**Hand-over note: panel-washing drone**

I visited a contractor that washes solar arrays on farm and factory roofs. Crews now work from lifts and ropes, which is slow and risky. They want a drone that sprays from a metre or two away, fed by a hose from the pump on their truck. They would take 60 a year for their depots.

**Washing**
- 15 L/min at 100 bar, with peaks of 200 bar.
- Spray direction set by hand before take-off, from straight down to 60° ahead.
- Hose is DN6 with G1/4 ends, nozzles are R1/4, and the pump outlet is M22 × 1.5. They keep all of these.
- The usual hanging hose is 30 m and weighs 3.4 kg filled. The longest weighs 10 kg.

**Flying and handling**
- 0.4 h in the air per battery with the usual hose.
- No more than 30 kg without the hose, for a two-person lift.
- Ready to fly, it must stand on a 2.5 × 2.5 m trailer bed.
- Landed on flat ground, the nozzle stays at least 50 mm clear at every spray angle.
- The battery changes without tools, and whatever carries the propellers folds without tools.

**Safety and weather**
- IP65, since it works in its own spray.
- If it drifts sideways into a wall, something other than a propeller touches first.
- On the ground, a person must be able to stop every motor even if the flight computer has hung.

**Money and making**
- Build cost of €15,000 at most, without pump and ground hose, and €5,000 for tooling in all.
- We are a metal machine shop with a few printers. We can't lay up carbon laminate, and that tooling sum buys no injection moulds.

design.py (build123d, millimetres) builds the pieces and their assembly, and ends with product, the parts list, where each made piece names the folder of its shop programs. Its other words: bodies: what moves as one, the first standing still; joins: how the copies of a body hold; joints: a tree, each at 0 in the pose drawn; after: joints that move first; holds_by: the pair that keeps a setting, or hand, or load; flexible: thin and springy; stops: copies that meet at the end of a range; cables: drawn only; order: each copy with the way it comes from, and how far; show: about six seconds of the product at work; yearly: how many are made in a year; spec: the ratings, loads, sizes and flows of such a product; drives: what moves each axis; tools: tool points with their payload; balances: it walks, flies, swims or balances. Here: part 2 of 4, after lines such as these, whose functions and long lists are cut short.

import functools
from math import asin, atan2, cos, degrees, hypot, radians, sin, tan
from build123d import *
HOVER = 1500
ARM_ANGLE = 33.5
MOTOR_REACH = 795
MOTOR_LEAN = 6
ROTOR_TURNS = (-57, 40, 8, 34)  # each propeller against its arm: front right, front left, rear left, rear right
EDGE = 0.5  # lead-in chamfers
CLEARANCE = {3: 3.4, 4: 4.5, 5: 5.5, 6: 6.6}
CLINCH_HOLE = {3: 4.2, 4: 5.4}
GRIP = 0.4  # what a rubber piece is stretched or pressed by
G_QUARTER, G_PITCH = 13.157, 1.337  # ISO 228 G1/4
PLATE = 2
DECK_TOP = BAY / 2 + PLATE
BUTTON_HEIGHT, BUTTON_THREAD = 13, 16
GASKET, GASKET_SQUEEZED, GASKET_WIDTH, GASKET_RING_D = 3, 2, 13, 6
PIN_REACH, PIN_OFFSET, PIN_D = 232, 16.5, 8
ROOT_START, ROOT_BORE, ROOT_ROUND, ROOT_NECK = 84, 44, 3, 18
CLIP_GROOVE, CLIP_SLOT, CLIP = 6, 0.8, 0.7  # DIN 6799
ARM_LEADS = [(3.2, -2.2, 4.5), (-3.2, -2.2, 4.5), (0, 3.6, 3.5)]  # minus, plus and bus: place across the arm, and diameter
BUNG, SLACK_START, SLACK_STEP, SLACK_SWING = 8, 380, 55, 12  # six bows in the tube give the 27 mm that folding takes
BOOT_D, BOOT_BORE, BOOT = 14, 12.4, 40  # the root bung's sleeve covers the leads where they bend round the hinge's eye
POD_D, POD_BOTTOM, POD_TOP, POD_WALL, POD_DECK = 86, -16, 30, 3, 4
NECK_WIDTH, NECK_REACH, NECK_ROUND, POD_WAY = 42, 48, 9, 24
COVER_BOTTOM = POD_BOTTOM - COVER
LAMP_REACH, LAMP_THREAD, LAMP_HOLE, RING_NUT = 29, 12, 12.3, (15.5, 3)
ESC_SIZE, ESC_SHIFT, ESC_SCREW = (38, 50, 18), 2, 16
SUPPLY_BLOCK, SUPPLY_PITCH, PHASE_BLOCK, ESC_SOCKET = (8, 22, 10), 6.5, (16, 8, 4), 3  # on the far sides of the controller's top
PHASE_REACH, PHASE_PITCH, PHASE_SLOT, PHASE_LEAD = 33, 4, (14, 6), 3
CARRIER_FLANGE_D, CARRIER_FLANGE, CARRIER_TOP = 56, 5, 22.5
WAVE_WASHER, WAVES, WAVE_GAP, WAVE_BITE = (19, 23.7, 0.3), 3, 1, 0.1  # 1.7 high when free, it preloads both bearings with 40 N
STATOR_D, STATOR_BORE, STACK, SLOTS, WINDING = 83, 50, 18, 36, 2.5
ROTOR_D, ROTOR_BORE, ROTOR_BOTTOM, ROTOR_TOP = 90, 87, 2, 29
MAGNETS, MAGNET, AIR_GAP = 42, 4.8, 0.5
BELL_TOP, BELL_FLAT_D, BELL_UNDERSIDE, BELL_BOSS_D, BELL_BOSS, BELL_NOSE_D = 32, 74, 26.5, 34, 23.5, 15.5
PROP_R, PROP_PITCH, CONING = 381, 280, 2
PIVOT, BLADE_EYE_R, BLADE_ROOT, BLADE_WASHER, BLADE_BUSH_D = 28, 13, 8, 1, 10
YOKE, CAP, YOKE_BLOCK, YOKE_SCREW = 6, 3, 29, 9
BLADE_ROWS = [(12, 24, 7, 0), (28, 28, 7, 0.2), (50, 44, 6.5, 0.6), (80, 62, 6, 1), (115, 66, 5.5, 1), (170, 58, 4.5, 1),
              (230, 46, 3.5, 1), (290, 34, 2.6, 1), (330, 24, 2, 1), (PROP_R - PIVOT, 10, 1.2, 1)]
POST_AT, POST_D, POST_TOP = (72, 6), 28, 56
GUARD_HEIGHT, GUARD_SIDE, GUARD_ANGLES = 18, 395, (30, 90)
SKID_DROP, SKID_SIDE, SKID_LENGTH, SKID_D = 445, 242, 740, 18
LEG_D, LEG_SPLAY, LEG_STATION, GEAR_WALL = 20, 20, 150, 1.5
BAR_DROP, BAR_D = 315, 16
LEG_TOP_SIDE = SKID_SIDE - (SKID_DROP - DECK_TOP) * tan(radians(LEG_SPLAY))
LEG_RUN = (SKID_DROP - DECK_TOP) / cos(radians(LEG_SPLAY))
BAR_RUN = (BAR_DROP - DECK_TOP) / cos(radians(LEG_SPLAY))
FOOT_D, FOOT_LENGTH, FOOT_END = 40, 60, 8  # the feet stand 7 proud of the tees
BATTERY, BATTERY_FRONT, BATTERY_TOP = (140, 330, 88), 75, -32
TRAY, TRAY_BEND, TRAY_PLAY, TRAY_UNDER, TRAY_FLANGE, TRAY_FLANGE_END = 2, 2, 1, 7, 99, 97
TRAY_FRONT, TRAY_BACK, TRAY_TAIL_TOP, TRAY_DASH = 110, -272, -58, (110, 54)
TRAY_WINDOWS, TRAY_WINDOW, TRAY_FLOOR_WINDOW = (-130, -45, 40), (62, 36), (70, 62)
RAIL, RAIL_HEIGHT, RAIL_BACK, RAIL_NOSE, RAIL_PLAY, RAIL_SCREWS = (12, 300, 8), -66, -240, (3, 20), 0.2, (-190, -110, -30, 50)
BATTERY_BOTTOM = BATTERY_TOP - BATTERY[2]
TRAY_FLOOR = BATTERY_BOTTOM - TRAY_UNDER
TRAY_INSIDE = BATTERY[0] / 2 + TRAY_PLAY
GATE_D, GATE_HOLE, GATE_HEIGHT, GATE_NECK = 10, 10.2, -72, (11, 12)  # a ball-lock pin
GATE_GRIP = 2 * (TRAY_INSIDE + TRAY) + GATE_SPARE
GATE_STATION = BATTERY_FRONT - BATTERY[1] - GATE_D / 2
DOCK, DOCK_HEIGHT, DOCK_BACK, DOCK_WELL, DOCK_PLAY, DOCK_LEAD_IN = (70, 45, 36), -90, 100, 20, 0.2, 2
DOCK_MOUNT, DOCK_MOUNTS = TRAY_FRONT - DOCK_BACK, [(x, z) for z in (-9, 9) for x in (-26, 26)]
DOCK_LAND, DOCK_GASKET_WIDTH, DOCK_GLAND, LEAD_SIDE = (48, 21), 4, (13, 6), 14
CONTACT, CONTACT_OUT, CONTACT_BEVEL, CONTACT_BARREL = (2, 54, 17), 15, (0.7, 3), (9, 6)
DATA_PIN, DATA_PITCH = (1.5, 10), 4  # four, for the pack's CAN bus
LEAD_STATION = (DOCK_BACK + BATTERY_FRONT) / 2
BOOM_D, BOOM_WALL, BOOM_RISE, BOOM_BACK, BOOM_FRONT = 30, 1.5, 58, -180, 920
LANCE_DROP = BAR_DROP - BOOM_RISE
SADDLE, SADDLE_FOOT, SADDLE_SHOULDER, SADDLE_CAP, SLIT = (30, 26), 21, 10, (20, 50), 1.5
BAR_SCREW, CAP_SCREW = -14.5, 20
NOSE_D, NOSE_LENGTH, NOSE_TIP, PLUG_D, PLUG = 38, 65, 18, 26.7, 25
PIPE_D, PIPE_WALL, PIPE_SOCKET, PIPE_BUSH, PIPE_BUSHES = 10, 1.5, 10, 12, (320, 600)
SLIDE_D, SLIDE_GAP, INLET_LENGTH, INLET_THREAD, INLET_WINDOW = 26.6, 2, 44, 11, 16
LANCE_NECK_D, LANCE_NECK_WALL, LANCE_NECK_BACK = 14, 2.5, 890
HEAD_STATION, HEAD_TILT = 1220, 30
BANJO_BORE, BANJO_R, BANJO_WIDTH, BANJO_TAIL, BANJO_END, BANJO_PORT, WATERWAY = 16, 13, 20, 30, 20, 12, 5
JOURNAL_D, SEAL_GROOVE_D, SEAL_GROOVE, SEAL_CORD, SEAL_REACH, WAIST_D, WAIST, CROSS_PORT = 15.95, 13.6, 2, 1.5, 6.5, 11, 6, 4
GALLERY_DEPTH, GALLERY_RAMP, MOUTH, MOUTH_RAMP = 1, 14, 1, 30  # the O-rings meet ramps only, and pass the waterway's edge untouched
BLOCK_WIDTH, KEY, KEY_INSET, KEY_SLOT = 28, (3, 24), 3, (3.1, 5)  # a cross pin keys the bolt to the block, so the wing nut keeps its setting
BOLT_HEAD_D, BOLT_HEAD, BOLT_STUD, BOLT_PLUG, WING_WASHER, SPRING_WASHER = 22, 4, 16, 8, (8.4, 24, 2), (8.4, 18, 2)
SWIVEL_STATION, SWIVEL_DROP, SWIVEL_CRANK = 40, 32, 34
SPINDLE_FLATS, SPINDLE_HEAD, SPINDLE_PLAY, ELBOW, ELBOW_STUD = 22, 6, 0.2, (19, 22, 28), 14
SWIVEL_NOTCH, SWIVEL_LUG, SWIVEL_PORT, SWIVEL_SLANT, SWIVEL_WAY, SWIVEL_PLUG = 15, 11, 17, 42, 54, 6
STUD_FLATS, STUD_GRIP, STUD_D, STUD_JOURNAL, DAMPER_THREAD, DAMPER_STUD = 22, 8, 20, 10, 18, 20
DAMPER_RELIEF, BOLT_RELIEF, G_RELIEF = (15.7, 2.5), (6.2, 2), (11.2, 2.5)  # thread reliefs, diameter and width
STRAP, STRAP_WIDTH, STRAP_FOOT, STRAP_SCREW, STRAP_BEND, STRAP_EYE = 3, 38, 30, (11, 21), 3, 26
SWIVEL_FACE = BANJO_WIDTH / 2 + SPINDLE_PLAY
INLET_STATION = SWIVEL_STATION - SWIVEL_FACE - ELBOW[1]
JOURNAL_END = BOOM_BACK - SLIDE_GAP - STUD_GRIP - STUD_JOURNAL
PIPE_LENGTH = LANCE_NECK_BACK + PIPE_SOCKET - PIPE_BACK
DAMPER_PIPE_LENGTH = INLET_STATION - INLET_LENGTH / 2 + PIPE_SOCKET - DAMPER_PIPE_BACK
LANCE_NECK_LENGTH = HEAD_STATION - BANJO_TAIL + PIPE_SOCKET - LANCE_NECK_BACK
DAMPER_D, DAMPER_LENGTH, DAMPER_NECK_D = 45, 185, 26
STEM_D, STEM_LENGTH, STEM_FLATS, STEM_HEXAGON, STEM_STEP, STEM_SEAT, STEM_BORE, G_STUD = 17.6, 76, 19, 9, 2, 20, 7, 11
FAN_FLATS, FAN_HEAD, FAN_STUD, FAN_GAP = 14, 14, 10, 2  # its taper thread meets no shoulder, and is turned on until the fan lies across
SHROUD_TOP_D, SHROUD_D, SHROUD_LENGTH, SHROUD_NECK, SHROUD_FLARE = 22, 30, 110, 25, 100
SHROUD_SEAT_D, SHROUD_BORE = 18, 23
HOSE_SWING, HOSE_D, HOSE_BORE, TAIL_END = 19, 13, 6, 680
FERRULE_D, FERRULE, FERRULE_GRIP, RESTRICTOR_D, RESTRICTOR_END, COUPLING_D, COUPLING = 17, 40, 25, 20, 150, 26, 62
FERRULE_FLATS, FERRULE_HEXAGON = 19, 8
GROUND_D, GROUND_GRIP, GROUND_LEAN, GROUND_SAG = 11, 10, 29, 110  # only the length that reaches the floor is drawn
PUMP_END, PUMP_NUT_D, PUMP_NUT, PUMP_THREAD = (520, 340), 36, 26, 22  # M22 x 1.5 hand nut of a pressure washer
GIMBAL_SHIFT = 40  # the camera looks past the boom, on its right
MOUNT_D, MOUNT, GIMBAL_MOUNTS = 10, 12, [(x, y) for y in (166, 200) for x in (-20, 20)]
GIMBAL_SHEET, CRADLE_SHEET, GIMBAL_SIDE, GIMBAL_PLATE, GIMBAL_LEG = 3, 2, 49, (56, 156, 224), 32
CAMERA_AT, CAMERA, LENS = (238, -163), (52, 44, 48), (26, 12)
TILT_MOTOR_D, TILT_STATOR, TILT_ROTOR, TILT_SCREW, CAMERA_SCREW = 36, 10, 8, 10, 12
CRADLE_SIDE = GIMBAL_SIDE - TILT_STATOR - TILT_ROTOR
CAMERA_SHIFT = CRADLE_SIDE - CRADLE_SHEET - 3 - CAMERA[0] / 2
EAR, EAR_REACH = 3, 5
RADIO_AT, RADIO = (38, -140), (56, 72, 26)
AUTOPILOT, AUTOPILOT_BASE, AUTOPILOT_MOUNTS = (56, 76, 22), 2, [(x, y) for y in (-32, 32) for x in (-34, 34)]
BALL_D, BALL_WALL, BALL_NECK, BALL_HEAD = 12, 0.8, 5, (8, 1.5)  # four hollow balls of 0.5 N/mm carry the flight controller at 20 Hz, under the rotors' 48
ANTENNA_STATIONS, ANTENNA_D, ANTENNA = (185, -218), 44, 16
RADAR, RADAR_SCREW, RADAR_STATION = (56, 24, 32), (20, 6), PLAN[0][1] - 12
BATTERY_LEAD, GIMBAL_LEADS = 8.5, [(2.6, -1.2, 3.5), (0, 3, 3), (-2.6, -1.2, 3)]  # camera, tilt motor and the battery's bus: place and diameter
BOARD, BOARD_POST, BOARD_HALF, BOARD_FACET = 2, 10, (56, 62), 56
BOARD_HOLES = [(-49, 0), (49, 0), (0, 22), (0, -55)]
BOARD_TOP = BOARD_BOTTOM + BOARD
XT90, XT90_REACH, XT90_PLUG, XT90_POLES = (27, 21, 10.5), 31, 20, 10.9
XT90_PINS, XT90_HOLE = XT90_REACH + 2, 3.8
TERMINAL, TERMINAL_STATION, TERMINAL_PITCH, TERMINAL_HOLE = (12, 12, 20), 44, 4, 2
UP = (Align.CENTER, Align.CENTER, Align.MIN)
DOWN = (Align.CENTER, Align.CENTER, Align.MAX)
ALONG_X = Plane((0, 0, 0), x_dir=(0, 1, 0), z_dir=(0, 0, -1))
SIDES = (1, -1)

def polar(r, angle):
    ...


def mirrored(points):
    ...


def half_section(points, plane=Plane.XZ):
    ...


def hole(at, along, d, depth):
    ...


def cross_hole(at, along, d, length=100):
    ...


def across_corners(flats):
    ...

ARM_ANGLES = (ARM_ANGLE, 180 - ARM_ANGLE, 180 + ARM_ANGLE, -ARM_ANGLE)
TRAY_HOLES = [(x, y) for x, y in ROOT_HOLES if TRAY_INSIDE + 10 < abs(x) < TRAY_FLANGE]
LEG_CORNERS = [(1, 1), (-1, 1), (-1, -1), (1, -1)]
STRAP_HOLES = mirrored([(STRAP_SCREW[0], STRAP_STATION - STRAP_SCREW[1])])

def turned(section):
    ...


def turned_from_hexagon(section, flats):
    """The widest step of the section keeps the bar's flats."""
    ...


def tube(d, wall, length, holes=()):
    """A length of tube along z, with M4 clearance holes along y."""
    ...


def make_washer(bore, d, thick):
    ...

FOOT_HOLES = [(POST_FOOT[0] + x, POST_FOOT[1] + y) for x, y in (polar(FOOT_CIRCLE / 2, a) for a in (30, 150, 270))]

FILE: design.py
# Battery tray

def bent(line, radius, sheet, plane):
    """The section of a bent sheet, from the corners of its middle line."""
    with BuildSketch(plane) as section:
        with BuildLine():
            FilletPolyline(*line, radius=radius + sheet / 2)
        trace(line_width=sheet)
    return section.sketch


TRAY_SHOULDER = -DECK_TOP - TRAY - TRAY_BEND - 2
TRAY_WALL = [(TRAY_BACK, TRAY_FLOOR - TRAY), (TRAY_FLANGE_END, TRAY_FLOOR - TRAY), (TRAY_FLANGE_END, -DECK_TOP), (-TRAY_FLANGE_END, -DECK_TOP),
             (-TRAY_FLANGE_END, TRAY_SHOULDER), (-TRAY_FLANGE_END - 30, TRAY_TAIL_TOP), (TRAY_BACK, TRAY_TAIL_TOP)]
TRAY_WINDOW_HEIGHT = TRAY_FLOOR + 32


def make_battery_tray():
    wall, floor, flange = TRAY_INSIDE + TRAY / 2, TRAY_FLOOR - TRAY / 2, -DECK_TOP - TRAY / 2
    half = [(wall, floor), (wall, flange), (TRAY_FLANGE, flange)]
    with BuildPart() as tray:
        extrude(bent([(-x, z) for x, z in reversed(half)] + half, TRAY_BEND, TRAY, Plane.XZ), -TRAY_BACK, both=True)
        with BuildSketch(Plane.YZ):
            Polygon(*TRAY_WALL, align=None)
            with Locations(*[(y, TRAY_WINDOW_HEIGHT) for y in TRAY_WINDOWS]):
                RectangleRounded(*TRAY_WINDOW, 8, mode=Mode.SUBTRACT)
            with Locations((GATE_STATION, GATE_HEIGHT)):
                Circle(GATE_HOLE / 2, mode=Mode.SUBTRACT)
            with Locations(*[(y, RAIL_HEIGHT) for y in RAIL_SCREWS]):
                Circle(CLEARANCE[4] / 2, mode=Mode.SUBTRACT)
        extrude(amount=TRAY_FLANGE, both=True, mode=Mode.INTERSECT)
        dash = [(TRAY_FLANGE_END - TRAY, floor), (TRAY_FRONT + TRAY / 2, floor), (TRAY_FRONT + TRAY / 2, TRAY_FLOOR + TRAY_DASH[1])]
        extrude(bent(dash, TRAY_BEND, TRAY, Plane.YZ), TRAY_DASH[0] / 2, both=True)
        with BuildSketch(Plane.XY.offset(TRAY_FLOOR)):
            with Locations(*[(0, y) for y in TRAY_WINDOWS]):
                RectangleRounded(*TRAY_FLOOR_WINDOW, 8)
            with Locations(*STRAP_HOLES):
                Circle(CLINCH_HOLE[4] / 2)
        extrude(amount=-TRAY, mode=Mode.SUBTRACT)
        for at in TRAY_HOLES:
            hole((*at, -DECK_TOP), (0, 0, -1), CLEARANCE[4], TRAY)
        for x, z in DOCK_MOUNTS:
            hole((x, TRAY_FRONT, DOCK_HEIGHT + z), (0, 1, 0), CLEARANCE[3], TRAY)
    return tray.part


def make_battery_rail():
    """It lies along y; its rear end tapers to find the pack's groove."""
    (high, length, thick), (taper, nose) = RAIL, RAIL_NOSE
    half = [(high / 2 - taper, RAIL_BACK), (high / 2, RAIL_BACK + nose), (high / 2, RAIL_BACK + length)]
    with BuildPart() as rail:
        with BuildSketch():
            Polygon(*half, *[(-x, y) for x, y in reversed(half)], align=None)
            with Locations(*[(0, y) for y in RAIL_SCREWS]):
                Circle(2, mode=Mode.SUBTRACT)
        extrude(amount=thick)
    return rail.part


# Lance

def saddle_outline():
    (half, _), (wide, high) = (size / 2 for size in SADDLE), SADDLE_CAP
    top, neck = BOOM_RISE + high / 2, BOOM_RISE - high / 2 - 3
    with BuildSketch(Plane.XZ) as outline:
        Polygon((-half, -SADDLE_FOOT), (half, -SADDLE_FOOT), (half, SADDLE_SHOULDER), (wide, neck), (wide, top), (SLIT / 2, top), (SLIT / 2, neck),
                (-half, SADDLE_SHOULDER), align=None)
        fillet([v for v in outline.vertices() if v.Y < top - 1], 6)
        with Locations((0, BOOM_RISE)):
            Circle(BOOM_D / 2, mode=Mode.SUBTRACT)
    return outline.sketch


def make_saddle():
    """A cross clamp: the bar runs along x, the boom along y above it. With the caps off, the lance comes out to the left."""
    with BuildPart() as saddle:
        extrude(saddle_outline(), SADDLE[1] / 2, both=True)
        cross_hole((0, 0, 0), (1, 0, 0), BAR_D + 0.05)
        Box(SADDLE[0], SLIT, SADDLE_FOOT, align=DOWN, mode=Mode.SUBTRACT)
        cross_hole((0, 0, BAR_SCREW), (0, 1, 0), CLEARANCE[4])
        for side in SIDES:
            cross_hole((0, 0, BOOM_RISE + side * CAP_SCREW), (1, 0, 0), 4)
    return saddle.part


def make_saddle_cap():
    """The boom runs along y, through its origin."""
    wide, high = SADDLE_CAP
    with BuildPart() as cap:
        with BuildSketch(Plane.XZ):
            with Locations((-SLIT / 2, 0)):
                Rectangle(wide - SLIT / 2, high, align=(Align.MAX, Align.CENTER))
            Circle(BOOM_D / 2, mode=Mode.SUBTRACT)
        extrude(amount=SADDLE[1] / 2, both=True)
        for side in SIDES:
            cross_hole((0, 0, side * CAP_SCREW), (1, 0, 0), CLEARANCE[4])
    return cap.part


INLET_AT = (0, BOOM_D / 2, INLET_STATION - BOOM_BACK)


def make_boom():
    with BuildPart() as boom:
        add(tube(BOOM_D, BOOM_WALL, BOOM_FRONT - BOOM_BACK))
        hole(INLET_AT, (0, -1, 0), INLET_WINDOW, BOOM_D / 2)
    return boom.part


def make_lance_pipe():
    return tube(PIPE_D, PIPE_WALL, PIPE_LENGTH)


def make_damper_pipe():
    return tube(PIPE_D, PIPE_WALL, DAMPER_PIPE_LENGTH)


def glands(middle):
    """The grooves of a journal under one eye, each as diameter, from and to: an O-ring's, the waist and an O-ring's."""
    return [(d, middle + shift - width / 2, middle + shift + width / 2)
            for d, shift, width in ((SEAL_GROOVE_D, -SEAL_REACH, SEAL_GROOVE), (WAIST_D, 0, WAIST), (SEAL_GROOVE_D, SEAL_REACH, SEAL_GROOVE))]


def journal(*middles):
    return [point for middle in middles for d, low, high in glands(middle) for point in ((JOURNAL_D, low), (d, low), (d, high), (JOURNAL_D, high))]


def pipe_stud(z, bore):
    """A G1/4 stud on a shoulder at z."""
    return [(G_RELIEF[0], z), (G_RELIEF[0], z + G_RELIEF[1]), (G_QUARTER, z + G_RELIEF[1]), (G_QUARTER, z + G_STUD, 1), (bore, z + G_STUD)]


G_CORE = 11.8
NOSE_BORE, LANCE_NECK_BORE, PIPE_BORE, PIPE_SEAT = LANCE_NECK_D + 0.2, LANCE_NECK_D - 2 * LANCE_NECK_WALL, PIPE_D - 2 * PIPE_WALL, PIPE_D + 0.2
BOOM_NOSE = [(NOSE_BORE, -PLUG), (PLUG_D, -PLUG, 1), (PLUG_D, 0), (NOSE_D, 0, 2), (NOSE_D, 0.6 * NOSE_LENGTH), (NOSE_TIP, NOSE_LENGTH), (NOSE_BORE, NOSE_LENGTH)]
LANCE_NECK = [(PIPE_SEAT, 0), (LANCE_NECK_D, 0), (LANCE_NECK_D, LANCE_NECK_LENGTH), (LANCE_NECK_BORE, LANCE_NECK_LENGTH), (LANCE_NECK_BORE, PIPE_SOCKET), (PIPE_SEAT, PIPE_SOCKET)]
INLET_END, INLET_FLOOR = INLET_LENGTH / 2, INLET_LENGTH / 2 - PIPE_SOCKET
INLET_TEE = [(PIPE_SEAT, -INLET_END), (SLIDE_D, -INLET_END, 1), (SLIDE_D, INLET_END, 1), (PIPE_SEAT, INLET_END), (PIPE_SEAT, INLET_FLOOR), (PIPE_BORE, INLET_FLOOR),
             (PIPE_BORE, -INLET_FLOOR), (PIPE_SEAT, -INLET_FLOOR)]
STUD_SHOULDER, STUD_FRONT = STUD_JOURNAL + STUD_GRIP, BOOM_BACK + PLUG - JOURNAL_END
STUD = [(PIPE_BORE, -DAMPER_STUD), (DAMPER_THREAD, -DAMPER_STUD, 1), (DAMPER_THREAD, -DAMPER_RELIEF[1]), (DAMPER_RELIEF[0], -DAMPER_RELIEF[1]), (DAMPER_RELIEF[0], 0),
        (STUD_D, 0, 0.3), (STUD_D, STUD_JOURNAL), (SLIDE_D, STUD_JOURNAL, 1), (SLIDE_D, STUD_FRONT, 1),
        (PIPE_SEAT, STUD_FRONT), (PIPE_SEAT, STUD_FRONT - PIPE_SOCKET), (PIPE_BORE, STUD_FRONT - PIPE_SOCKET)]
SPINDLE_FLOOR = SWIVEL_FACE - WAIST / 2
SPINDLE = [(0, -SPINDLE_HEAD), (across_corners(SPINDLE_FLATS), -SPINDLE_HEAD, 1.5), (across_corners(SPINDLE_FLATS), 0), (JOURNAL_D, 0), *journal(SWIVEL_FACE),
           (JOURNAL_D, 2 * SWIVEL_FACE, 0.3), *pipe_stud(2 * SWIVEL_FACE, WATERWAY), (WATERWAY, SPINDLE_FLOOR), (0, SPINDLE_FLOOR)]
BOLT_PORTS, BOLT_CLAMP = (BANJO_WIDTH / 2, BANJO_WIDTH + BLOCK_WIDTH / 2), BANJO_WIDTH + BLOCK_WIDTH
BOLT_GRIP, BOLT_BORE, BOLT_FLOOR = BOLT_CLAMP - EDGE, 6.8, BOLT_PORTS[1] + WAIST / 2
BANJO_BOLT = [(BOLT_BORE, -BOLT_HEAD), (BOLT_HEAD_D, -BOLT_HEAD, 1), (BOLT_HEAD_D, 0), (JOURNAL_D, 0), *journal(*BOLT_PORTS), (JOURNAL_D, BOLT_GRIP, EDGE),
              (BOLT_RELIEF[0], BOLT_GRIP), (BOLT_RELIEF[0], BOLT_GRIP + BOLT_RELIEF[1]), (8, BOLT_GRIP + BOLT_RELIEF[1]), (8, BOLT_GRIP + BOLT_STUD, 1),
              (0, BOLT_GRIP + BOLT_STUD), (0, BOLT_FLOOR), (BOLT_BORE, BOLT_FLOOR)]
STEM = [(STEM_BORE, -STEM_LENGTH + BANJO_PORT + 3), (G_CORE, -STEM_LENGTH + BANJO_PORT + 3), (G_CORE, -STEM_LENGTH + BANJO_PORT), (G_QUARTER, -STEM_LENGTH + BANJO_PORT),
        (G_QUARTER, -STEM_LENGTH), (STEM_D, -STEM_LENGTH, EDGE), (STEM_D, 1 - STEM_HEXAGON - STEM_SEAT), (SHROUD_SEAT_D + 0.1, 3 - STEM_HEXAGON - STEM_SEAT),
        (SHROUD_SEAT_D + 0.1, -STEM_HEXAGON), (across_corners(STEM_FLATS), -STEM_HEXAGON), (across_corners(STEM_FLATS), -STEM_STEP),
        (SHROUD_SEAT_D, -STEM_STEP), (SHROUD_SEAT_D, 0), *pipe_stud(0, STEM_BORE)]
SHROUD = [(SHROUD_BORE, -SHROUD_LENGTH, EDGE), (SHROUD_D, -SHROUD_LENGTH, 1.5), (SHROUD_D, -SHROUD_FLARE), (SHROUD_TOP_D, -SHROUD_NECK), (SHROUD_TOP_D, -STEM_HEXAGON, EDGE),
          (SHROUD_SEAT_D, -STEM_HEXAGON), (SHROUD_SEAT_D, -STEM_LENGTH), (SHROUD_BORE, -STEM_LENGTH)]


def make_boom_nose():
    return turned(BOOM_NOSE)


def make_lance_neck():
    """The stout length of pipe that stands out of the boom."""
    return turned(LANCE_NECK)


def make_inlet_tee():
    """It lies in the boom; its port, Rp1/4, takes the elbow from below."""
    with BuildPart() as tee:
        revolve(half_section(INLET_TEE), Axis.Z)
        hole((0, SLIDE_D / 2, 0), (0, -1, 0), G_QUARTER, INLET_THREAD)
        hole((0, SLIDE_D / 2, 0), (0, -1, 0), G_CORE, INLET_THREAD + 3)
    return tee.part


def make_damper_stud():
    """The boom passes over it. A spanner holds its two flats while the damper is screwed on."""
    with BuildPart() as stud:
        revolve(half_section(STUD), Axis.Z)
        with Locations(*[(side * (STUD_FLATS + SLIDE_D) / 2, 0, STUD_JOURNAL) for side in SIDES]):
            Box(SLIDE_D, SLIDE_D, STUD_GRIP, align=UP, mode=Mode.SUBTRACT)
    return stud.part


def make_inlet_spindle():
    with BuildPart() as spindle:
        add(turned_from_hexagon(SPINDLE, SPINDLE_FLATS))
        cross_hole((0, 0, SWIVEL_FACE), (0, 1, 0), CROSS_PORT)
    return spindle.part


def make_banjo_bolt():
    with BuildPart() as bolt:
        revolve(half_section(BANJO_BOLT), Axis.Z)
        hole((0, 0, -BOLT_HEAD), (0, 0, 1), BOLT_PLUG, BOLT_PLUG + 2)
        for z in BOLT_PORTS:
            cross_hole((0, 0, z), (0, 1, 0), CROSS_PORT)
        cross_hole((0, 0, BOLT_CLAMP - KEY_INSET), (1, 0, 0), KEY[0])
    return bolt.part


def eye_bore(width):
    """The half section of an eye's bore, from mouth to mouth."""
    half = [(0, width / 2), (BANJO_BORE + 2 * MOUTH * tan(radians(MOUTH_RAMP)), width / 2), (BANJO_BORE, width / 2 - MOUTH),
            (BANJO_BORE, GALLERY_DEPTH / tan(radians(GALLERY_RAMP)))]
    return half_section([*[(d, -z) for d, z in half], (BANJO_BORE + 2 * GALLERY_DEPTH, 0), *reversed(half)])


def banjo(width):
    """The bore runs along z, the tail with its waterway along x."""
    with BuildPart() as body:
        with BuildSketch():
            Circle(BANJO_R)
            with Locations((BANJO_TAIL, 0)):
                Rectangle(BANJO_TAIL - BANJO_R, BANJO_END, align=(Align.MAX, Align.CENTER))
            make_hull()
        extrude(amount=width / 2, both=True)
        revolve(eye_bore(width), Axis.Z, mode=Mode.SUBTRACT)
        hole((0, 0, 0), (1, 0, 0), WATERWAY, BANJO_TAIL)
    return body.part


def make_banjo_eye():
    """Its port is G1/4. One carries the nozzle, and one the hose."""
    with BuildPart() as eye:
        add(banjo(BANJO_WIDTH))
        hole((BANJO_TAIL, 0, 0), (-1, 0, 0), G_QUARTER, BANJO_PORT)
        hole((BANJO_TAIL, 0, 0), (-1, 0, 0), G_CORE, BANJO_PORT + 3)
    return eye.part


SWIVEL_MOUTH, SWIVEL_INWARD = (*polar(SWIVEL_WAY, SWIVEL_SLANT), 0), (*polar(-1, SWIVEL_SLANT), 0)


def make_swivel_eye():
    """The bore runs along z. Its lug, cranked toward +y, has a G1/4 port for the second spindle; a plugged waterway slants from one to the other."""
    with BuildPart() as eye:
        with BuildSketch() as outline:
            Circle(BANJO_R)
            with Locations((SWIVEL_CRANK, SWIVEL_FACE)):
                Rectangle(2 * SWIVEL_LUG, SWIVEL_PORT + 3, align=(Align.CENTER, Align.MIN))
            with Locations(Rot(0, 0, SWIVEL_SLANT) * Pos(SWIVEL_WAY, 0)):
                Rectangle(SWIVEL_WAY / 2, 2 * SWIVEL_PLUG, align=(Align.MAX, Align.CENTER))
            make_hull()
            with Locations((SWIVEL_NOTCH, SWIVEL_FACE)):
                Rectangle(SWIVEL_WAY, SWIVEL_WAY, align=(Align.MIN, Align.MAX), mode=Mode.SUBTRACT)
            fillet(outline.vertices().sort_by_distance((SWIVEL_NOTCH, SWIVEL_FACE, 0))[0], 5.5)
        extrude(amount=BANJO_WIDTH / 2, both=True)
        revolve(eye_bore(BANJO_WIDTH), Axis.Z, mode=Mode.SUBTRACT)
        hole((SWIVEL_CRANK, SWIVEL_FACE, 0), (0, 1, 0), G_QUARTER, BANJO_PORT)
        hole((SWIVEL_CRANK, SWIVEL_FACE, 0), (0, 1, 0), G_CORE, SWIVEL_PORT)
        hole(SWIVEL_MOUTH, SWIVEL_INWARD, WATERWAY, SWIVEL_WAY)
        hole(SWIVEL_MOUTH, SWIVEL_INWARD, SWIVEL_PLUG, SWIVEL_PLUG + 2)
    return eye.part


def make_head_block():
    with BuildPart() as block:
        add(banjo(BLOCK_WIDTH))
        hole((BANJO_TAIL, 0, 0), (-1, 0, 0), NOSE_BORE, PIPE_SOCKET)
        with Locations((0, 0, -BLOCK_WIDTH / 2)):
            Box(KEY_SLOT[0], 3 * BANJO_R, KEY_SLOT[1], align=UP, mode=Mode.SUBTRACT)
    return block.part


def make_nozzle_stem():
    """A spanner holds its hexagon while the fan nozzle is aimed or changed."""
    return turned_from_hexagon(STEM, STEM_FLATS)


def make_nozzle_shroud():
    return turned(SHROUD)


STRAP_TOP = TRAY_FLOOR - TRAY + LANCE_DROP


def make_hose_strap():
    """It hangs from the tray and steadies the lance's rear end, whose axis is y, in a grommet."""
    with BuildPart() as strap:
        line = [(-STRAP / 2, -STRAP_WIDTH / 2), (-STRAP / 2, STRAP_TOP - STRAP / 2), (-STRAP_FOOT, STRAP_TOP - STRAP / 2)]
        extrude(bent(line, STRAP_BEND, STRAP, Plane.YZ), STRAP_WIDTH / 2, both=True)
        fillet(strap.edges().filter_by(Axis.Y).group_by(Axis.Z)[0], STRAP_WIDTH / 2 - 1)
        cross_hole((0, 0, 0), (0, 1, 0), STRAP_EYE)
        for side in SIDES:
            hole((side * STRAP_SCREW[0], -STRAP_SCREW[1], STRAP_TOP), (0, 0, -1), CLEARANCE[4], STRAP)
    return strap.part


# Camera gimbal

GIMBAL_TOP = -DECK_TOP - MOUNT
GIMBAL_KNEE = GIMBAL_TOP - 20


def gimbal_leg():
    """The hanging leg, as seen from the right."""
    with BuildSketch() as leg:
        y, z = CAMERA_AT
        front = GIMBAL_PLATE[2]
        Polygon((front - GIMBAL_LEG, GIMBAL_TOP), (front - GIMBAL_LEG, GIMBAL_KNEE), (y - GIMBAL_LEG / 2, z), (y + GIMBAL_LEG / 2, z), (front, GIMBAL_KNEE),
                (front, GIMBAL_TOP), align=None)
        with Locations(CAMERA_AT):
            Circle(TILT_MOTOR_D / 2)
            with GridLocations(0, 2 * TILT_SCREW, 1, 2):
                Circle(CLEARANCE[3] / 2, mode=Mode.SUBTRACT)
    return leg.sketch


def make_camera_arm():
    wide, back, front = GIMBAL_PLATE
    mid, side = GIMBAL_TOP - GIMBAL_SHEET / 2, -GIMBAL_SIDE - GIMBAL_SHEET / 2
    with BuildPart() as arm:
        extrude(bent([(0, mid), (side, mid), (side, GIMBAL_KNEE)], GIMBAL_SHEET, GIMBAL_SHEET, Plane.XZ.offset(-front)), GIMBAL_LEG, dir=(0, -1, 0))
        with BuildSketch(Plane.YZ.offset(-GIMBAL_SIDE)):
            add(gimbal_leg())
            with Locations((0, GIMBAL_KNEE)):
                Rectangle(4 * front, front, align=(Align.CENTER, Align.MIN), mode=Mode.SUBTRACT)
        extrude(amount=-GIMBAL_SHEET)
        with Locations((0, (back + front) / 2, GIMBAL_TOP)):
            Box(wide, front - back, GIMBAL_SHEET, align=DOWN)
        for at in GIMBAL_MOUNTS:
            hole((*at, GIMBAL_TOP), (0, 0, -1), CLEARANCE[3], GIMBAL_SHEET)
    return arm.part


CRADLE_FLOOR = -CAMERA[2] / 2
CRADLE_HOLES = [(CAMERA_SHIFT + side * CAMERA_SCREW, 0) for side in SIDES]
CRADLE_END = CAMERA_SHIFT - CAMERA_SCREW - 8


def make_camera_cradle():
    wall, floor = CRADLE_SIDE - CRADLE_SHEET / 2, CRADLE_FLOOR - CRADLE_SHEET / 2
    with BuildPart() as cradle:
        extrude(bent([(wall, TILT_MOTOR_D / 2), (wall, floor), (CRADLE_END, floor)], CRADLE_SHEET, CRADLE_SHEET, Plane.XZ), TILT_MOTOR_D / 2, both=True)
        for side in SIDES:
            hole((CRADLE_SIDE, side * TILT_SCREW, 0), (-1, 0, 0), CLEARANCE[3], CRADLE_SHEET)
        for at in CRADLE_HOLES:
            hole((*at, CRADLE_FLOOR), (0, 0, -1), CLEARANCE[3], CRADLE_SHEET)
    return cradle.part


def board_outline():
    with BuildSketch() as outline:
        Rectangle(2 * BOARD_HALF[0], 2 * BOARD_HALF[1])
        for angle in ARM_ANGLES[:2]:
            Rectangle(2 * BOARD_FACET, 4 * BOARD_FACET, rotation=angle, mode=Mode.INTERSECT)
    return outline.sketch


def make_power_board():
    with BuildPart() as board:
        extrude(board_outline(), BOARD)
        with Locations(*BOARD_HOLES):
            Hole(1.6)
        with Locations(*[Rot(0, 0, angle) * Pos(XT90_PINS, 0) for angle in ARM_ANGLES]), GridLocations(0, XT90_POLES, 1, 2):
            Hole(XT90_HOLE / 2)
        with Locations(*mirrored([(LEAD_SIDE, TERMINAL_STATION)])), GridLocations(TERMINAL_PITCH, TERMINAL_PITCH, 3, 3):
            Hole(TERMINAL_HOLE / 2)
    return board.part


# Bought parts

def make_button_screw(d, length):
    """ISO 7380."""
    head, high, key = 1.9 * d if d < 8 else 14, 0.55 * d, {3: 2, 4: 2.5, 5: 3, 8: 5}[d]
    with BuildPart() as screw:
        revolve(half_section([(0, -length), (d, -length, 0.12 * d), (d, 0), (head, 0), (head, 0.15 * high), (0.9 * head, 0.4 * high), (0.5 * head, high), (0, high)]), Axis.Z)
        with BuildSketch(Plane.XY.offset(high)):
            RegularPolygon(key / 2, 6, major_radius=False)
        extrude(amount=-0.6 * high, mode=Mode.SUBTRACT)
    return screw.part


def make_cap_screw(d, length):
    """ISO 4762."""
    head, key = {3: (5.5, 2.5), 4: (7, 3)}[d]
    with BuildPart() as screw:
        revolve(half_section([(0, -length), (d, -length, 0.12 * d), (d, 0), (head, 0), (head, d, 0.1 * d), (0, d)]), Axis.Z)
        with BuildSketch(Plane.XY.offset(d)):
            RegularPolygon(key / 2, 6, major_radius=False)
        extrude(amount=-0.55 * d, mode=Mode.SUBTRACT)
    return screw.part


def make_set_screw(d):
    """ISO 4026, as long as it is wide."""
    with BuildPart() as screw:
        revolve(half_section([(0, -d), (d, -d, min(0.12 * d, 0.6)), (d, 0), (0, 0)]), Axis.Z)
        with BuildSketch():
            RegularPolygon(d / 4, 6, major_radius=False)
        extrude(amount=-0.39 * d, mode=Mode.SUBTRACT)
    return screw.part


def make_dowel(d, length):
    """ISO 2338."""
    return turned([(0, 0), (d, 0, 0.1 * d), (d, length, 0.1 * d), (0, length)])


def make_lock_nut():
    """ISO 10511 M4."""
    with BuildPart() as nut:
        with BuildSketch():
            RegularPolygon(3.5, 6, major_radius=False)
        extrude(amount=3.2)
        Cylinder(3.3, 5, align=UP)
        Hole(2)
    return nut.part


def make_wing_nut():
    """DIN 315 M8."""
    with BuildPart() as nut:
        Cone(8, 6.4, 10.4, align=UP)
        with BuildSketch(Plane.XZ):
            Polygon((6, 2), (20, 15), (20, 18.4), (13.6, 20.8), (5, 10.4), align=None)
            mirror(about=Plane.YZ)
        extrude(amount=1.6, both=True)
        Hole(4)
    return nut.part


def make_pillar(flats, length, d, stud, depth):
    """A hexagon spacer with a stud below and a thread above."""
    with BuildPart() as pillar:
        with BuildSketch():
            RegularPolygon(flats / 2, 6, major_radius=False)
        extrude(amount=length)
        Cylinder(d / 2, stud, align=DOWN)
        hole((0, 0, length), (0, 0, -1), d, depth)
    return pillar.part


def make_insert(thread_d, d, length):
    return turned([(thread_d, -length), (d, -length), (d, 0), (thread_d, 0)])


def make_rubber_mount(high):
    """As high as it is fitted."""
    return turned([(0, -4), (3, -4), (3, 0), (MOUNT_D, 0), (MOUNT_D, 2), (MOUNT_D - 2, high / 2), (MOUNT_D, high - 2), (MOUNT_D, high), (3, high), (3, high - 6), (0, high - 6)])


def make_damping_ball():
    """A hollow ball with a neck and a head at each end, which are pulled through the holes of two plates."""
    head, high = BALL_HEAD
    with BuildPart() as ball:
        Sphere(BALL_D / 2)
        for end in SIDES:
            neck = [(0, BALL_D / 2 - 2), (head, BALL_D / 2 - 2), (head, BALL_D / 2), (BALL_NECK, BALL_D / 2), (BALL_NECK, BALL_D / 2 + PLATE),
                    (head - 1.5, BALL_D / 2 + PLATE), (BALL_NECK, BALL_D / 2 + PLATE + high), (0, BALL_D / 2 + PLATE + high)]
            revolve(half_section([(d, end * z) for d, z in neck]), Axis.Z)
        Sphere(BALL_D / 2 - BALL_WALL, mode=Mode.SUBTRACT)
        Hole(1.5)
    return ball.part


def make_grommet(d, leads, sheet=PLATE):
    """For a hole in a plate; each lead is a place and a diameter."""
    with BuildPart() as grommet:
        revolve(half_section([(0, -1.5), (d + 2, -1.5, 0.8), (d + 2, 0), (d, 0), (d, sheet), (d + 4, sheet), (d + 4, sheet + 2, 1), (0, sheet + 2)]), Axis.Z)
        for x, y, bore in leads:
            cross_hole((x, y, 0), (0, 0, 1), bore)
    return grommet.part


def make_bung(d, boot=0):
    """It closes a bore along x round the arm's three leads; a boot sleeves them further on."""
    with BuildPart() as bung:
        revolve(half_section([(0, 0), (d + GRIP, 0, 1), (d + GRIP, BUNG, 1), (0, BUNG)], ALONG_X), Axis.X)
        if boot:
            with Locations(Plane.YZ.offset(BUNG)):
                add(make_washer(BOOT_BORE, BOOT_D, boot))
        for y, z, bore in ARM_LEADS:
            cross_hole((0, y, z), (1, 0, 0), bore)
    return bung.part


def make_phase_grommet():
    with BuildPart() as grommet:
        for low, high, lip in ((-POD_DECK - 1, 1, 1.5), (-POD_DECK, POD_DECK, 0), (0, 1, 1.5)):
            with BuildSketch(Plane.XY.offset(low)):
                SlotOverall(PHASE_SLOT[0] + lip, PHASE_SLOT[1] + lip)
            extrude(amount=high)
        with GridLocations(PHASE_PITCH, 0, 3, 1):
            Hole(PHASE_LEAD / 2)
    return grommet.part

def make_wave_washer():
    """Its troughs stand on z = 0, and its crests bear on the lower bearing's outer ring."""
    (bore, d, thick), steps = WAVE_WASHER, 8
    sections = []
    for k in range(steps + 1):
        lift = (WAVE_GAP + WAVE_BITE - thick) * (1 - cos(radians(360 * k / steps))) / 2
        with BuildSketch(Plane.XZ.rotated((0, 0, 360 * k / steps / WAVES))) as section:
            with Locations((bore / 2, lift)):
                Rectangle((d - bore) / 2, thick, align=Align.MIN)
        sections.append(section.sketch)
    with BuildPart() as wave:
        loft(sections, ruled=True)
    with BuildPart() as washer:
        with PolarLocations(0, WAVES):
            add(wave.part)
    return washer.part


def make_clinch_nut(thread_d):
    d, high = {3: (6.3, 1.5), 4: (7.9, 2)}[thread_d]
    return turned([(thread_d, -0.9), (CLINCH_HOLE[thread_d], -0.9), (CLINCH_HOLE[thread_d], 0), (d, 0), (d, high), (thread_d, high)])


def make_hose_ferrule():
    with BuildPart() as ferrule:
        revolve(half_section(HOSE_FERRULE), Axis.Z)
        with BuildSketch():
            RegularPolygon(FERRULE_FLATS / 2, 6, major_radius=False)
            Circle(HOSE_BORE / 2, mode=Mode.SUBTRACT)
        extrude(amount=-FERRULE_HEXAGON)
    return ferrule.part


def make_torus(middle, cord):
    with BuildPart() as ring:
        Torus(middle / 2, cord / 2)
    return ring.part


def make_e_clip():
    with BuildPart() as clip:
        with BuildSketch():
            Circle(CLIP_GROOVE)
            Circle(CLIP_GROOVE / 2, mode=Mode.SUBTRACT)
            Rectangle(CLIP_GROOVE, 5.2, align=(Align.MIN, Align.CENTER), mode=Mode.SUBTRACT)
        extrude(amount=CLIP)
    return clip.part


def make_stator():
    """Laminations with a coil on each tooth."""
    with BuildPart() as stator:
        with BuildSketch():
            Circle(STATOR_D / 2)
            Circle(STATOR_BORE / 2, mode=Mode.SUBTRACT)
            with PolarLocations(STATOR_D / 2, SLOTS, 180 / SLOTS):
                Rectangle(4, 1.6, mode=Mode.SUBTRACT)
        extrude(amount=STACK)
        with Locations((0, 0, STACK / 2)), PolarLocations(PHASE_REACH + 1.5, SLOTS):
            Box(10, 4.6, STACK + 2 * WINDING)
    return stator.part


def make_magnet_ring():
    thick = (ROTOR_BORE - STATOR_D) / 2 - AIR_GAP
    with BuildPart() as ring:
        add(tube(ROTOR_D, (ROTOR_D - ROTOR_BORE) / 2, ROTOR_TOP - ROTOR_BOTTOM))
        with Locations((0, 0, CARRIER_FLANGE - ROTOR_BOTTOM)), PolarLocations(ROTOR_BORE / 2 - thick, MAGNETS):
            Box(thick + 0.2, MAGNET, STACK, align=(Align.MIN, Align.CENTER, Align.MIN))
    return ring.part


@functools.cache
def make_blade(hand):
    """It runs out along x from its pivot; hand 1 turns anticlockwise."""
    sections = []
    for station, chord, thick, share in BLADE_ROWS:
        twist = share * degrees(atan2(PROP_PITCH, 6.283 * (station + PIVOT)))
        camber, ahead = 0.3 * thick * share, chord * (0.5 - 0.12 * share)
        nose, tail = (hand * ahead, 0), (hand * (ahead - chord), 0)
        place = Plane((station, 0, max(station - 28, 0) * tan(radians(CONING))), x_dir=(0, 1, 0), z_dir=(1, 0, 0)).rotated((hand * twist, 0, 0))
        with BuildSketch(place) as section:
            with BuildLine():
                for side in SIDES:
                    Spline(nose, *[(hand * (ahead - chord * along), camber * bow + side * thick * full / 2)
                                   for along, bow, full in ((0.08, 0.3, 0.62), (0.33, 1, 1), (0.7, 0.8, 0.7))], tail)
            make_face()
        sections.append(section.sketch)
    with BuildPart() as blade:
        loft(sections)
        with BuildSketch():
            Circle(BLADE_EYE_R)
            Rectangle(BLADE_EYE_R + 4, 2 * BLADE_EYE_R, align=(Align.MIN, Align.CENTER))
            Circle(BLADE_BUSH_D / 2, mode=Mode.SUBTRACT)
        extrude(amount=BLADE_ROOT / 2, both=True)
    return blade.part


# The mouths of the controller's sockets, in the pod's frame
ESC_TOP = POD_BOTTOM + ESC_SIZE[2]
SUPPLY_SOCKETS = [(ESC_SHIFT + ESC_SIZE[0] / 2 - SUPPLY_BLOCK[0], side * SUPPLY_PITCH, ESC_TOP + SUPPLY_BLOCK[2] / 2) for side in (*SIDES, 0)]
PHASE_SOCKETS = [(n * PHASE_PITCH, PHASE_BLOCK[1] / 2 - ESC_SIZE[1] / 2, ESC_TOP + PHASE_BLOCK[2]) for n in (-1, 0, 1)]


def make_motor_controller():
    with BuildPart() as case:
        Box(*ESC_SIZE, align=UP)
        fillet(case.edges().filter_by(Axis.Z), 4)
        for side in SIDES:
            hole((0, side * ESC_SCREW, 0), (0, 0, 1), 3, 7)
        with Locations((ESC_SIZE[0] / 2, 0, ESC_SIZE[2])):
            Box(*SUPPLY_BLOCK, align=(Align.MAX, Align.CENTER, Align.MIN))
        with Locations((-ESC_SHIFT, PHASE_SOCKETS[0][1], ESC_SIZE[2])):
            Box(*PHASE_BLOCK, align=UP)
        for (x, y, z), (_, _, d) in zip(SUPPLY_SOCKETS, ARM_LEADS):
            hole((x - ESC_SHIFT, y, z - POD_BOTTOM), (1, 0, 0), d, ESC_SOCKET)
        for x, y, z in PHASE_SOCKETS:
            hole((x - ESC_SHIFT, y, z - POD_BOTTOM), (0, 0, -1), PHASE_LEAD, ESC_SOCKET)
    return case.part


def make_lamp():
    return turned([(0, -9), (12, -9, 2), (16, -3), (18, -3), (18, 0), (LAMP_THREAD, 0), (LAMP_THREAD, 10), (0, 10)])


def module(size):
    """A cased module with an ear at each end."""
    with BuildPart() as case:
        Box(*size, align=UP)
        fillet(case.edges().filter_by(Axis.Z), 4)
        chamfer(case.faces().sort_by(Axis.Z)[-1].edges(), 1)
        with BuildSketch():
            SlotCenterToCenter(size[1] + 2 * EAR_REACH, 10, rotation=90)
            with GridLocations(0, size[1] + 2 * EAR_REACH, 1, 2):
                Circle(CLEARANCE[3] / 2, mode=Mode.SUBTRACT)
        extrude(amount=EAR)
    return case.part


def make_radio():
    with BuildPart() as radio:
        add(module(RADIO))
        with BuildSketch(Plane.XY.offset(RADIO[2])):  # the fan's guard
            Circle(19)
            Circle(7, mode=Mode.SUBTRACT)
            for angle in (0, 60, 120):
                Rectangle(40, 2, rotation=angle, mode=Mode.SUBTRACT)
        extrude(amount=-6, mode=Mode.SUBTRACT)
        with Locations(*[(side * 19, -28, RADIO[2] - 1) for side in SIDES]):  # two stub antennas
            Cylinder(4, 38, align=UP)
    return radio.part


def make_flight_controller():
    with BuildPart() as case:
        Box(*AUTOPILOT, align=UP)
        chamfer(case.faces().sort_by(Axis.Z)[-1].edges(), 2)
        with BuildSketch():
            RectangleRounded(2 * AUTOPILOT_MOUNTS[-1][0] + 10, AUTOPILOT[1] + 2, 5)
            with Locations(*AUTOPILOT_MOUNTS):
                Circle(BALL_NECK / 2, mode=Mode.SUBTRACT)
        extrude(amount=AUTOPILOT_BASE)
    return case.part


def make_radar():
    with BuildPart() as radar:
        Box(*RADAR, align=UP)
        for side in SIDES:
            hole((side * RADAR_SCREW[0], RADAR_SCREW[1], 0), (0, 0, 1), 3, 6)
    return radar.part


DATA_PINS = [(n - 1.5) * DATA_PITCH for n in range(4)]


def make_battery():
    """Its origin is the middle of the front face's lower edge."""
    groove, well = RAIL_HEIGHT - BATTERY_BOTTOM - RAIL_PLAY / 2, DOCK_HEIGHT - BATTERY_BOTTOM
    with BuildPart() as battery:
        Box(*BATTERY, align=(Align.CENTER, Align.MAX, Align.MIN))
        fillet(battery.edges().filter_by(Axis.Y), 6)
        with BuildSketch(Plane.XZ):
            with Locations((TRAY_INSIDE, groove), (-TRAY_INSIDE, groove)):
                Rectangle(2 * (RAIL[2] + RAIL_PLAY), RAIL[0] + RAIL_PLAY)
        extrude(amount=BATTERY_FRONT - RAIL_BACK + EDGE, mode=Mode.SUBTRACT)
        with BuildSketch(Plane.XZ):
            with Locations((0, well)):
                RectangleRounded(DOCK[0] + 2 * DOCK_PLAY, DOCK[2] + 2 * DOCK_PLAY, 4)
        extrude(amount=DOCK_WELL, mode=Mode.SUBTRACT)
        chamfer(battery.faces().sort_by(Axis.Y)[-1].edges(), DOCK_LEAD_IN)
        with Locations((0, -BATTERY[1], BATTERY[2] - 16)):  # finger grip
            Box(90, 30, 16, mode=Mode.SUBTRACT)
        with Locations(*[(side * LEAD_SIDE, -DOCK_WELL, well) for side in SIDES]):  # sprung sockets grip the blades
            Box(CONTACT[0], 2 * (CONTACT_OUT + 2), CONTACT[2] + 1, mode=Mode.SUBTRACT)
        for z in DATA_PINS:
            hole((0, -DOCK_WELL, well + z), (0, -1, 0), DATA_PIN[0], DATA_PIN[1] + 2)
    return battery.part


def make_dock_contact():
    """A bevelled blade with a crimp barrel for its lead. Its origin lies in the dock's back."""
    with BuildPart() as contact:
        with Locations((0, -DOCK[1] - CONTACT_OUT, 0)):
            Box(*CONTACT, align=(Align.CENTER, Align.MIN, Align.CENTER))
        tip = contact.faces().sort_by(Axis.Y)[0]
        chamfer(tip.edges(), *CONTACT_BEVEL, reference=tip)
        with Locations((0, LEAD_STATION - DOCK_BACK, CONTACT[2] / 2)):
            Cylinder(CONTACT_BARREL[0] / 2, CONTACT_BARREL[1], align=UP)
    return contact.part


def make_battery_dock():
    """Contacts and crimps are potted in it. Its land bears on the floor of the pack's well, and so sets the gasket's squeeze."""
    with BuildPart() as dock:
        with BuildSketch(Plane.XZ):
            RectangleRounded(DOCK[0], DOCK[2], 4)
        extrude(amount=DOCK[1] - GASKET_SQUEEZED)
        chamfer(dock.faces().sort_by(Axis.Y)[0].edges(), DOCK_LEAD_IN)
        with BuildSketch(Plane.XZ):
            RectangleRounded(*DOCK_LAND, 3)
        extrude(amount=DOCK[1])
        with Locations(*[(0, -DOCK[1], z) for z in DATA_PINS]):
            Cylinder(DATA_PIN[0] / 2, DATA_PIN[1], rotation=(90, 0, 0), align=UP)
        for side in SIDES:
            with Locations((side * LEAD_SIDE, LEAD_STATION - DOCK_BACK, DOCK[2] / 2)):
                Cylinder(DOCK_GLAND[0] / 2, DOCK_GLAND[1], align=UP)
            hole((side * LEAD_SIDE, LEAD_STATION - DOCK_BACK, CONTACT[2] / 2), (0, 0, 1), BATTERY_LEAD, DOCK[2])
            with Locations((side * LEAD_SIDE, 0, 0)):
                add(make_dock_contact(), mode=Mode.SUBTRACT)
        for x, z in DOCK_MOUNTS:
            hole((x, 0, z), (0, -1, 0), 3, 8)
    return dock.part


def make_dock_gasket():
    with BuildPart() as gasket:
        with BuildSketch():
            RectangleRounded(DOCK_LAND[0] + 2 * DOCK_GASKET_WIDTH, DOCK_LAND[1] + 2 * DOCK_GASKET_WIDTH, 3 + DOCK_GASKET_WIDTH)
            RectangleRounded(*DOCK_LAND, 3, mode=Mode.SUBTRACT)
        extrude(amount=GASKET)
    return gasket.part


def make_gate_pin():
    """Its shoulder lies at z = 0. The button in its handle lets the two balls sink."""
    neck, middle = GATE_NECK
    with BuildPart() as pin:
        revolve(half_section([(0, -GATE_GRIP - 9), (GATE_D - 0.05, -GATE_GRIP - 9, 1.5), (GATE_D - 0.05, 0), (15, 0), (15, middle - 5, 1), (neck, middle - 5), (neck, middle + 5),
                              (22, middle + 9), (22, middle + 14, 1), (7, middle + 14), (7, middle + 19, EDGE), (0, middle + 19)]), Axis.Z)
        with Locations(*[(side * 3.75, 0, -GATE_GRIP - 1.5) for side in SIDES]):
            Sphere(2)
    return pin.part


def make_inlet_elbow():
    """Its origin is where its two ways meet: the R1/4 stud points up, the G1/4 port ahead."""
    side, reach, rise = ELBOW
    with BuildPart() as elbow:
        with Locations((0, reach, -side / 2)):
            Box(side, reach + side / 2, side / 2 + rise - ELBOW_STUD, align=(Align.CENTER, Align.MAX, Align.MIN))
        fillet(elbow.edges().filter_by(Axis.X).group_by(Axis.Y)[0].sort_by(Axis.Z)[0], side / 3)
        Cylinder(G_QUARTER / 2, rise, align=UP)
        hole((0, 0, rise), (0, 0, -1), PIPE_BORE, rise + PIPE_BORE / 2 + 1)
        hole((0, reach, 0), (0, -1, 0), G_QUARTER, BANJO_PORT)
        hole((0, reach, 0), (0, -1, 0), HOSE_BORE, reach)
    return elbow.part


def make_arm_socket():
    length, wide, high = XT90
    with BuildPart() as socket:
        Box(*XT90, align=(Align.MIN, Align.CENTER, Align.MIN))
        with Locations((length, 0, high / 2)):
            Box(20, wide - 2, high - 2, mode=Mode.SUBTRACT)
    return socket.part


def make_arm_plug():
    length, wide, high = XT90
    with BuildPart() as plug:
        Box(XT90_PLUG, wide, high, align=(Align.MIN, Align.CENTER, Align.MIN))
        chamfer(plug.edges().filter_by(Axis.X).group_by(Axis.Y)[0], 2.5)
        with Locations((0, 0, high / 2)):
            Box(9.5, wide - 1.96, high - 2, align=(Align.MAX, Align.CENTER, Align.CENTER))
    return plug.part


def make_terminal():
    with BuildPart() as terminal:
        Box(*TERMINAL, align=UP)
        chamfer(terminal.edges().filter_by(Axis.Z), 1)
    return terminal.part


def make_tilt_motor(length):
    with BuildPart() as half:
        Cylinder(TILT_MOTOR_D / 2, length, align=UP)
        chamfer(half.faces().sort_by(Axis.Z)[0].edges(), 1)
        for side in SIDES:
            hole((side * TILT_SCREW, 0, 0), (0, 0, 1), 3, 6)
    return half.part


def make_camera():
    with BuildPart() as camera:
        Box(*CAMERA)
        fillet(camera.edges().filter_by(Axis.Y), 5)
        with Locations(Plane.ZX.offset(CAMERA[1] / 2)):
            Cylinder(LENS[0] / 2, LENS[1], align=UP)
        hole((0, CAMERA[1] / 2 + LENS[1], 0), (0, -1, 0), LENS[0] - 5, 2)
        for side in SIDES:
            hole((side * CAMERA_SCREW, 0, CRADLE_FLOOR), (0, 0, 1), 3, 5)
    return camera.part


def make_fan_nozzle():
    with BuildPart() as nozzle:
        with BuildSketch():
            RegularPolygon(FAN_FLATS / 2, 6, major_radius=False)
        extrude(amount=-FAN_HEAD)
        Cylinder(G_QUARTER / 2, FAN_STUD, align=UP)
        hole((0, 0, FAN_STUD), (0, 0, -1), STEM_BORE - 1, 19)
        Hole(0.75)
        with Locations((0, 0, -FAN_HEAD)):
            Box(16, 2, 4, mode=Mode.SUBTRACT)
    return nozzle.part


FOOT = [(0, -FOOT_END), (FOOT_D, -FOOT_END, 8), (FOOT_D, FOOT_LENGTH / 2), (SKID_D + 6, FOOT_LENGTH - FOOT_END), (SKID_D - GRIP, FOOT_LENGTH - FOOT_END), (SKID_D - GRIP, 0), (0, 0)]
DAMPER = [(0, -DAMPER_LENGTH), (DAMPER_D, -DAMPER_LENGTH, 12), (DAMPER_D, -40, 8), (DAMPER_NECK_D, -28), (DAMPER_NECK_D, 0, 1), (DAMPER_THREAD, 0),
          (DAMPER_THREAD, -DAMPER_STUD - 2), (0, -DAMPER_STUD - 2)]
HOSE_FERRULE = [(HOSE_D, -FERRULE), (FERRULE_D, -FERRULE, 1), (FERRULE_D, 0, 1), (G_QUARTER, 0), (G_QUARTER, G_STUD, 1), (HOSE_BORE, G_STUD),
                (HOSE_BORE, FERRULE_GRIP - FERRULE), (HOSE_D, FERRULE_GRIP - FERRULE)]
HOSE_START = BANJO_TAIL + FERRULE - FERRULE_GRIP
HOSE_LENGTH = TAIL_END - FERRULE + FERRULE_GRIP - HOSE_START
RESTRICTOR = [(HOSE_D - GRIP, -RESTRICTOR_END), (18, -RESTRICTOR_END), (27, 8 - RESTRICTOR_END), (27, 26 - RESTRICTOR_END), (RESTRICTOR_D, 38 - RESTRICTOR_END),
              (RESTRICTOR_D, -BANJO_TAIL - FERRULE), (HOSE_D - GRIP, -BANJO_TAIL - FERRULE)]
HOSE_COUPLING = [(HOSE_BORE, GROUND_GRIP - COUPLING), (GROUND_D, GROUND_GRIP - COUPLING), (GROUND_D, -COUPLING),
                 (16, -COUPLING, 1), (16, 10 - COUPLING), (COUPLING_D, 10 - COUPLING, 1.5), (COUPLING_D, -20, 1.5), (COUPLING_D - 4, -20),
                 (COUPLING_D - 4, 0, 1.5), (G_QUARTER, 0), (G_QUARTER, -BANJO_PORT), (HOSE_BORE, -BANJO_PORT)]
PUMP_COUPLING = [(HOSE_BORE, GROUND_GRIP), (GROUND_D, GROUND_GRIP), (GROUND_D, 0), (FERRULE_D, 0, 1), (FERRULE_D, FERRULE), (PUMP_NUT_D, FERRULE, 3),
                 (PUMP_NUT_D, FERRULE + PUMP_NUT, 3), (PUMP_THREAD, FERRULE + PUMP_NUT), (PUMP_THREAD, FERRULE + 10), (HOSE_BORE, FERRULE + 10)]
BREATHER = [(0, -6), (17, -6, 1), (17, 0), (LAMP_THREAD, 0), (LAMP_THREAD, 7), (6, 7), (6, 0), (0, 0)]
SAFETY_BUTTON = [(0, -20), (BUTTON_THREAD, -20, 1), (BUTTON_THREAD, 0), (19, 0), (19, 2, 1), (13, 2), (13, 3, 0.5), (0, 3)]
ANTENNA_SECTION = [(0, -5), (4, -5), (4, 0), (ANTENNA_D, 0), (ANTENNA_D, ANTENNA, 6), (0, ANTENNA)]

# Places
AIR = Pos(0, 0, HOVER)
FLIP = Rot(180, 0, 0)
ARM_NAMES = ("front right", "front left", "rear left", "rear right")
HANDS = (1, -1, 1, -1)
ARMS = [AIR * Rot(0, 0, angle) for angle in ARM_ANGLES]
FOLD_WAYS = (-1, 1, 1, -1)  # all four fold aft
HINGES = [arm * Pos(PIN_REACH, 0, 0) * Rot(90 - 90 * way, 0, 0) for arm, way in zip(ARMS, FOLD_WAYS)]
PINS = [arm * Pos(PIN_REACH, way * PIN_OFFSET, 0) * Rot(0, 0, turn - angle) * Rot(flip, 0, 0)
        for arm, way, angle, turn, flip in zip(ARMS, FOLD_WAYS, ARM_ANGLES, (0, 0, 90, -90), (180, 180, 0, 0))]
PODS = [arm * Pos(MOTOR_REACH, 0, 0) * Rot(0, -MOTOR_LEAN, 0) for arm in ARMS]
ROOT_BUNG, POD_BUNG = PIN_REACH - ROOT_NECK, MOTOR_REACH - NECK_REACH - BUNG / 2
MOTORS = [pod * Pos(0, 0, POD_TOP) for pod in PODS]
ROTORS = [motor * Rot(0, 0, turn) for motor, turn in zip(MOTORS, ROTOR_TURNS)]
YOKES = [rotor * Pos(0, 0, BELL_TOP) for rotor in ROTORS]
PIVOTS = [yoke * Rot(0, 0, turn) * Pos(PIVOT, 0, YOKE) for yoke in YOKES for turn in (0, 180)]
POSTS = [AIR * Pos(side * (polar(MOTOR_REACH, ARM_ANGLE)[0] + POST_AT[0]), polar(MOTOR_REACH, ARM_ANGLE)[1] + POST_AT[1], GUARD_HEIGHT) for side in SIDES]
RODS = [post * Rot(0, 0, 90 + side * (angle - 90)) for post, side in zip(POSTS, SIDES) for angle in GUARD_ANGLES]
TIPS = [rod * Pos(GUARD_SIDE, 0, 0) for rod in RODS]
CHORDS = [TIPS[1] * Rot(0, 0, -120), TIPS[3] * Rot(0, 0, 120)]
LEGS = [AIR * Pos(sx * LEG_TOP_SIDE, sy * LEG_STATION, -DECK_TOP) * Rot(0, 0, 90 - 90 * sx) * Rot(0, -LEG_SPLAY, 0) for sx, sy in LEG_CORNERS]
BAR_TEES = [leg * Pos(0, 0, -BAR_RUN) for leg in LEGS]
SKID_TEES = [leg * Pos(0, 0, -LEG_RUN) for leg in LEGS]
SKIDS = [AIR * Pos(side * SKID_SIDE, 0, -SKID_DROP) * Rot(0, -side * LEG_SPLAY, 0) * Location(Plane((0, 0, 0), x_dir=(0, 0, 1), z_dir=(0, 1, 0))) for side in SIDES]
BARS = [AIR * Pos(0, end * LEG_STATION, -BAR_DROP) for end in SIDES]
TO_X, TO_Y = Rot(0, 90, 0), Rot(-90, 0, 0)  # turn a piece's z onto x or y
LANCE = AIR * Pos(0, 0, -LANCE_DROP) * TO_Y
HEAD = AIR * Pos(0, HEAD_STATION, -LANCE_DROP)
BOLT = HEAD * Pos(-BANJO_WIDTH - BLOCK_WIDTH / 2, 0, 0) * TO_X
NOZZLE = HEAD * Pos(-(BANJO_WIDTH + BLOCK_WIDTH) / 2, 0, 0) * Rot(HEAD_TILT, 0, 0)
FAN = NOZZLE * Pos(0, 0, -BANJO_TAIL - STEM_LENGTH - FAN_GAP)
INLET = AIR * Pos(0, SWIVEL_STATION, -LANCE_DROP - SWIVEL_DROP)
SWIVEL = INLET * Rot(0, -HOSE_SWING, 0)
SWIVEL_EYE = SWIVEL * Rot(0, 0, 90) * TO_X
HOSE = SWIVEL * Pos(0, 0, -SWIVEL_CRANK)
SPINDLES = [INLET * Pos(0, SWIVEL_FACE, 0) * Rot(90, 0, 0) * Rot(0, 0, 30), HOSE * Pos(SWIVEL_FACE, 0, 0) * Rot(0, -90, 0) * Rot(0, 0, 30)]
HOSE_END = HOSE * Pos(0, 0, -TAIL_END - COUPLING)
HOSE_SAG = Pos(HOSE_END.position.X + (HOSE_END.position.Z - GROUND_SAG) * tan(radians(GROUND_LEAN)), SWIVEL_STATION + 20, GROUND_SAG) * Rot(20, -GROUND_LEAN, 0)
PUMP_SIDE = Pos(*PUMP_END, PUMP_NUT_D / 2) * TO_Y
GIMBAL = AIR * Pos(GIMBAL_SHIFT, *CAMERA_AT)
TILT = GIMBAL * Rot(0, 0, 180)  # its x points at the tilt motor, on the camera's left
GUARD_FEET = [pod * Pos(x, side * y, COVER_BOTTOM) * FLIP for pod, side in zip(PODS, SIDES) for x, y in FOOT_HOLES]
DOCK_AT = AIR * Pos(0, DOCK_BACK, DOCK_HEIGHT)
GATE = AIR * Pos(TRAY_INSIDE + TRAY, GATE_STATION, GATE_HEIGHT) * TO_X
SOCKETS = [arm * Pos(XT90_REACH, 0, BOARD_TOP) for arm in ARMS]
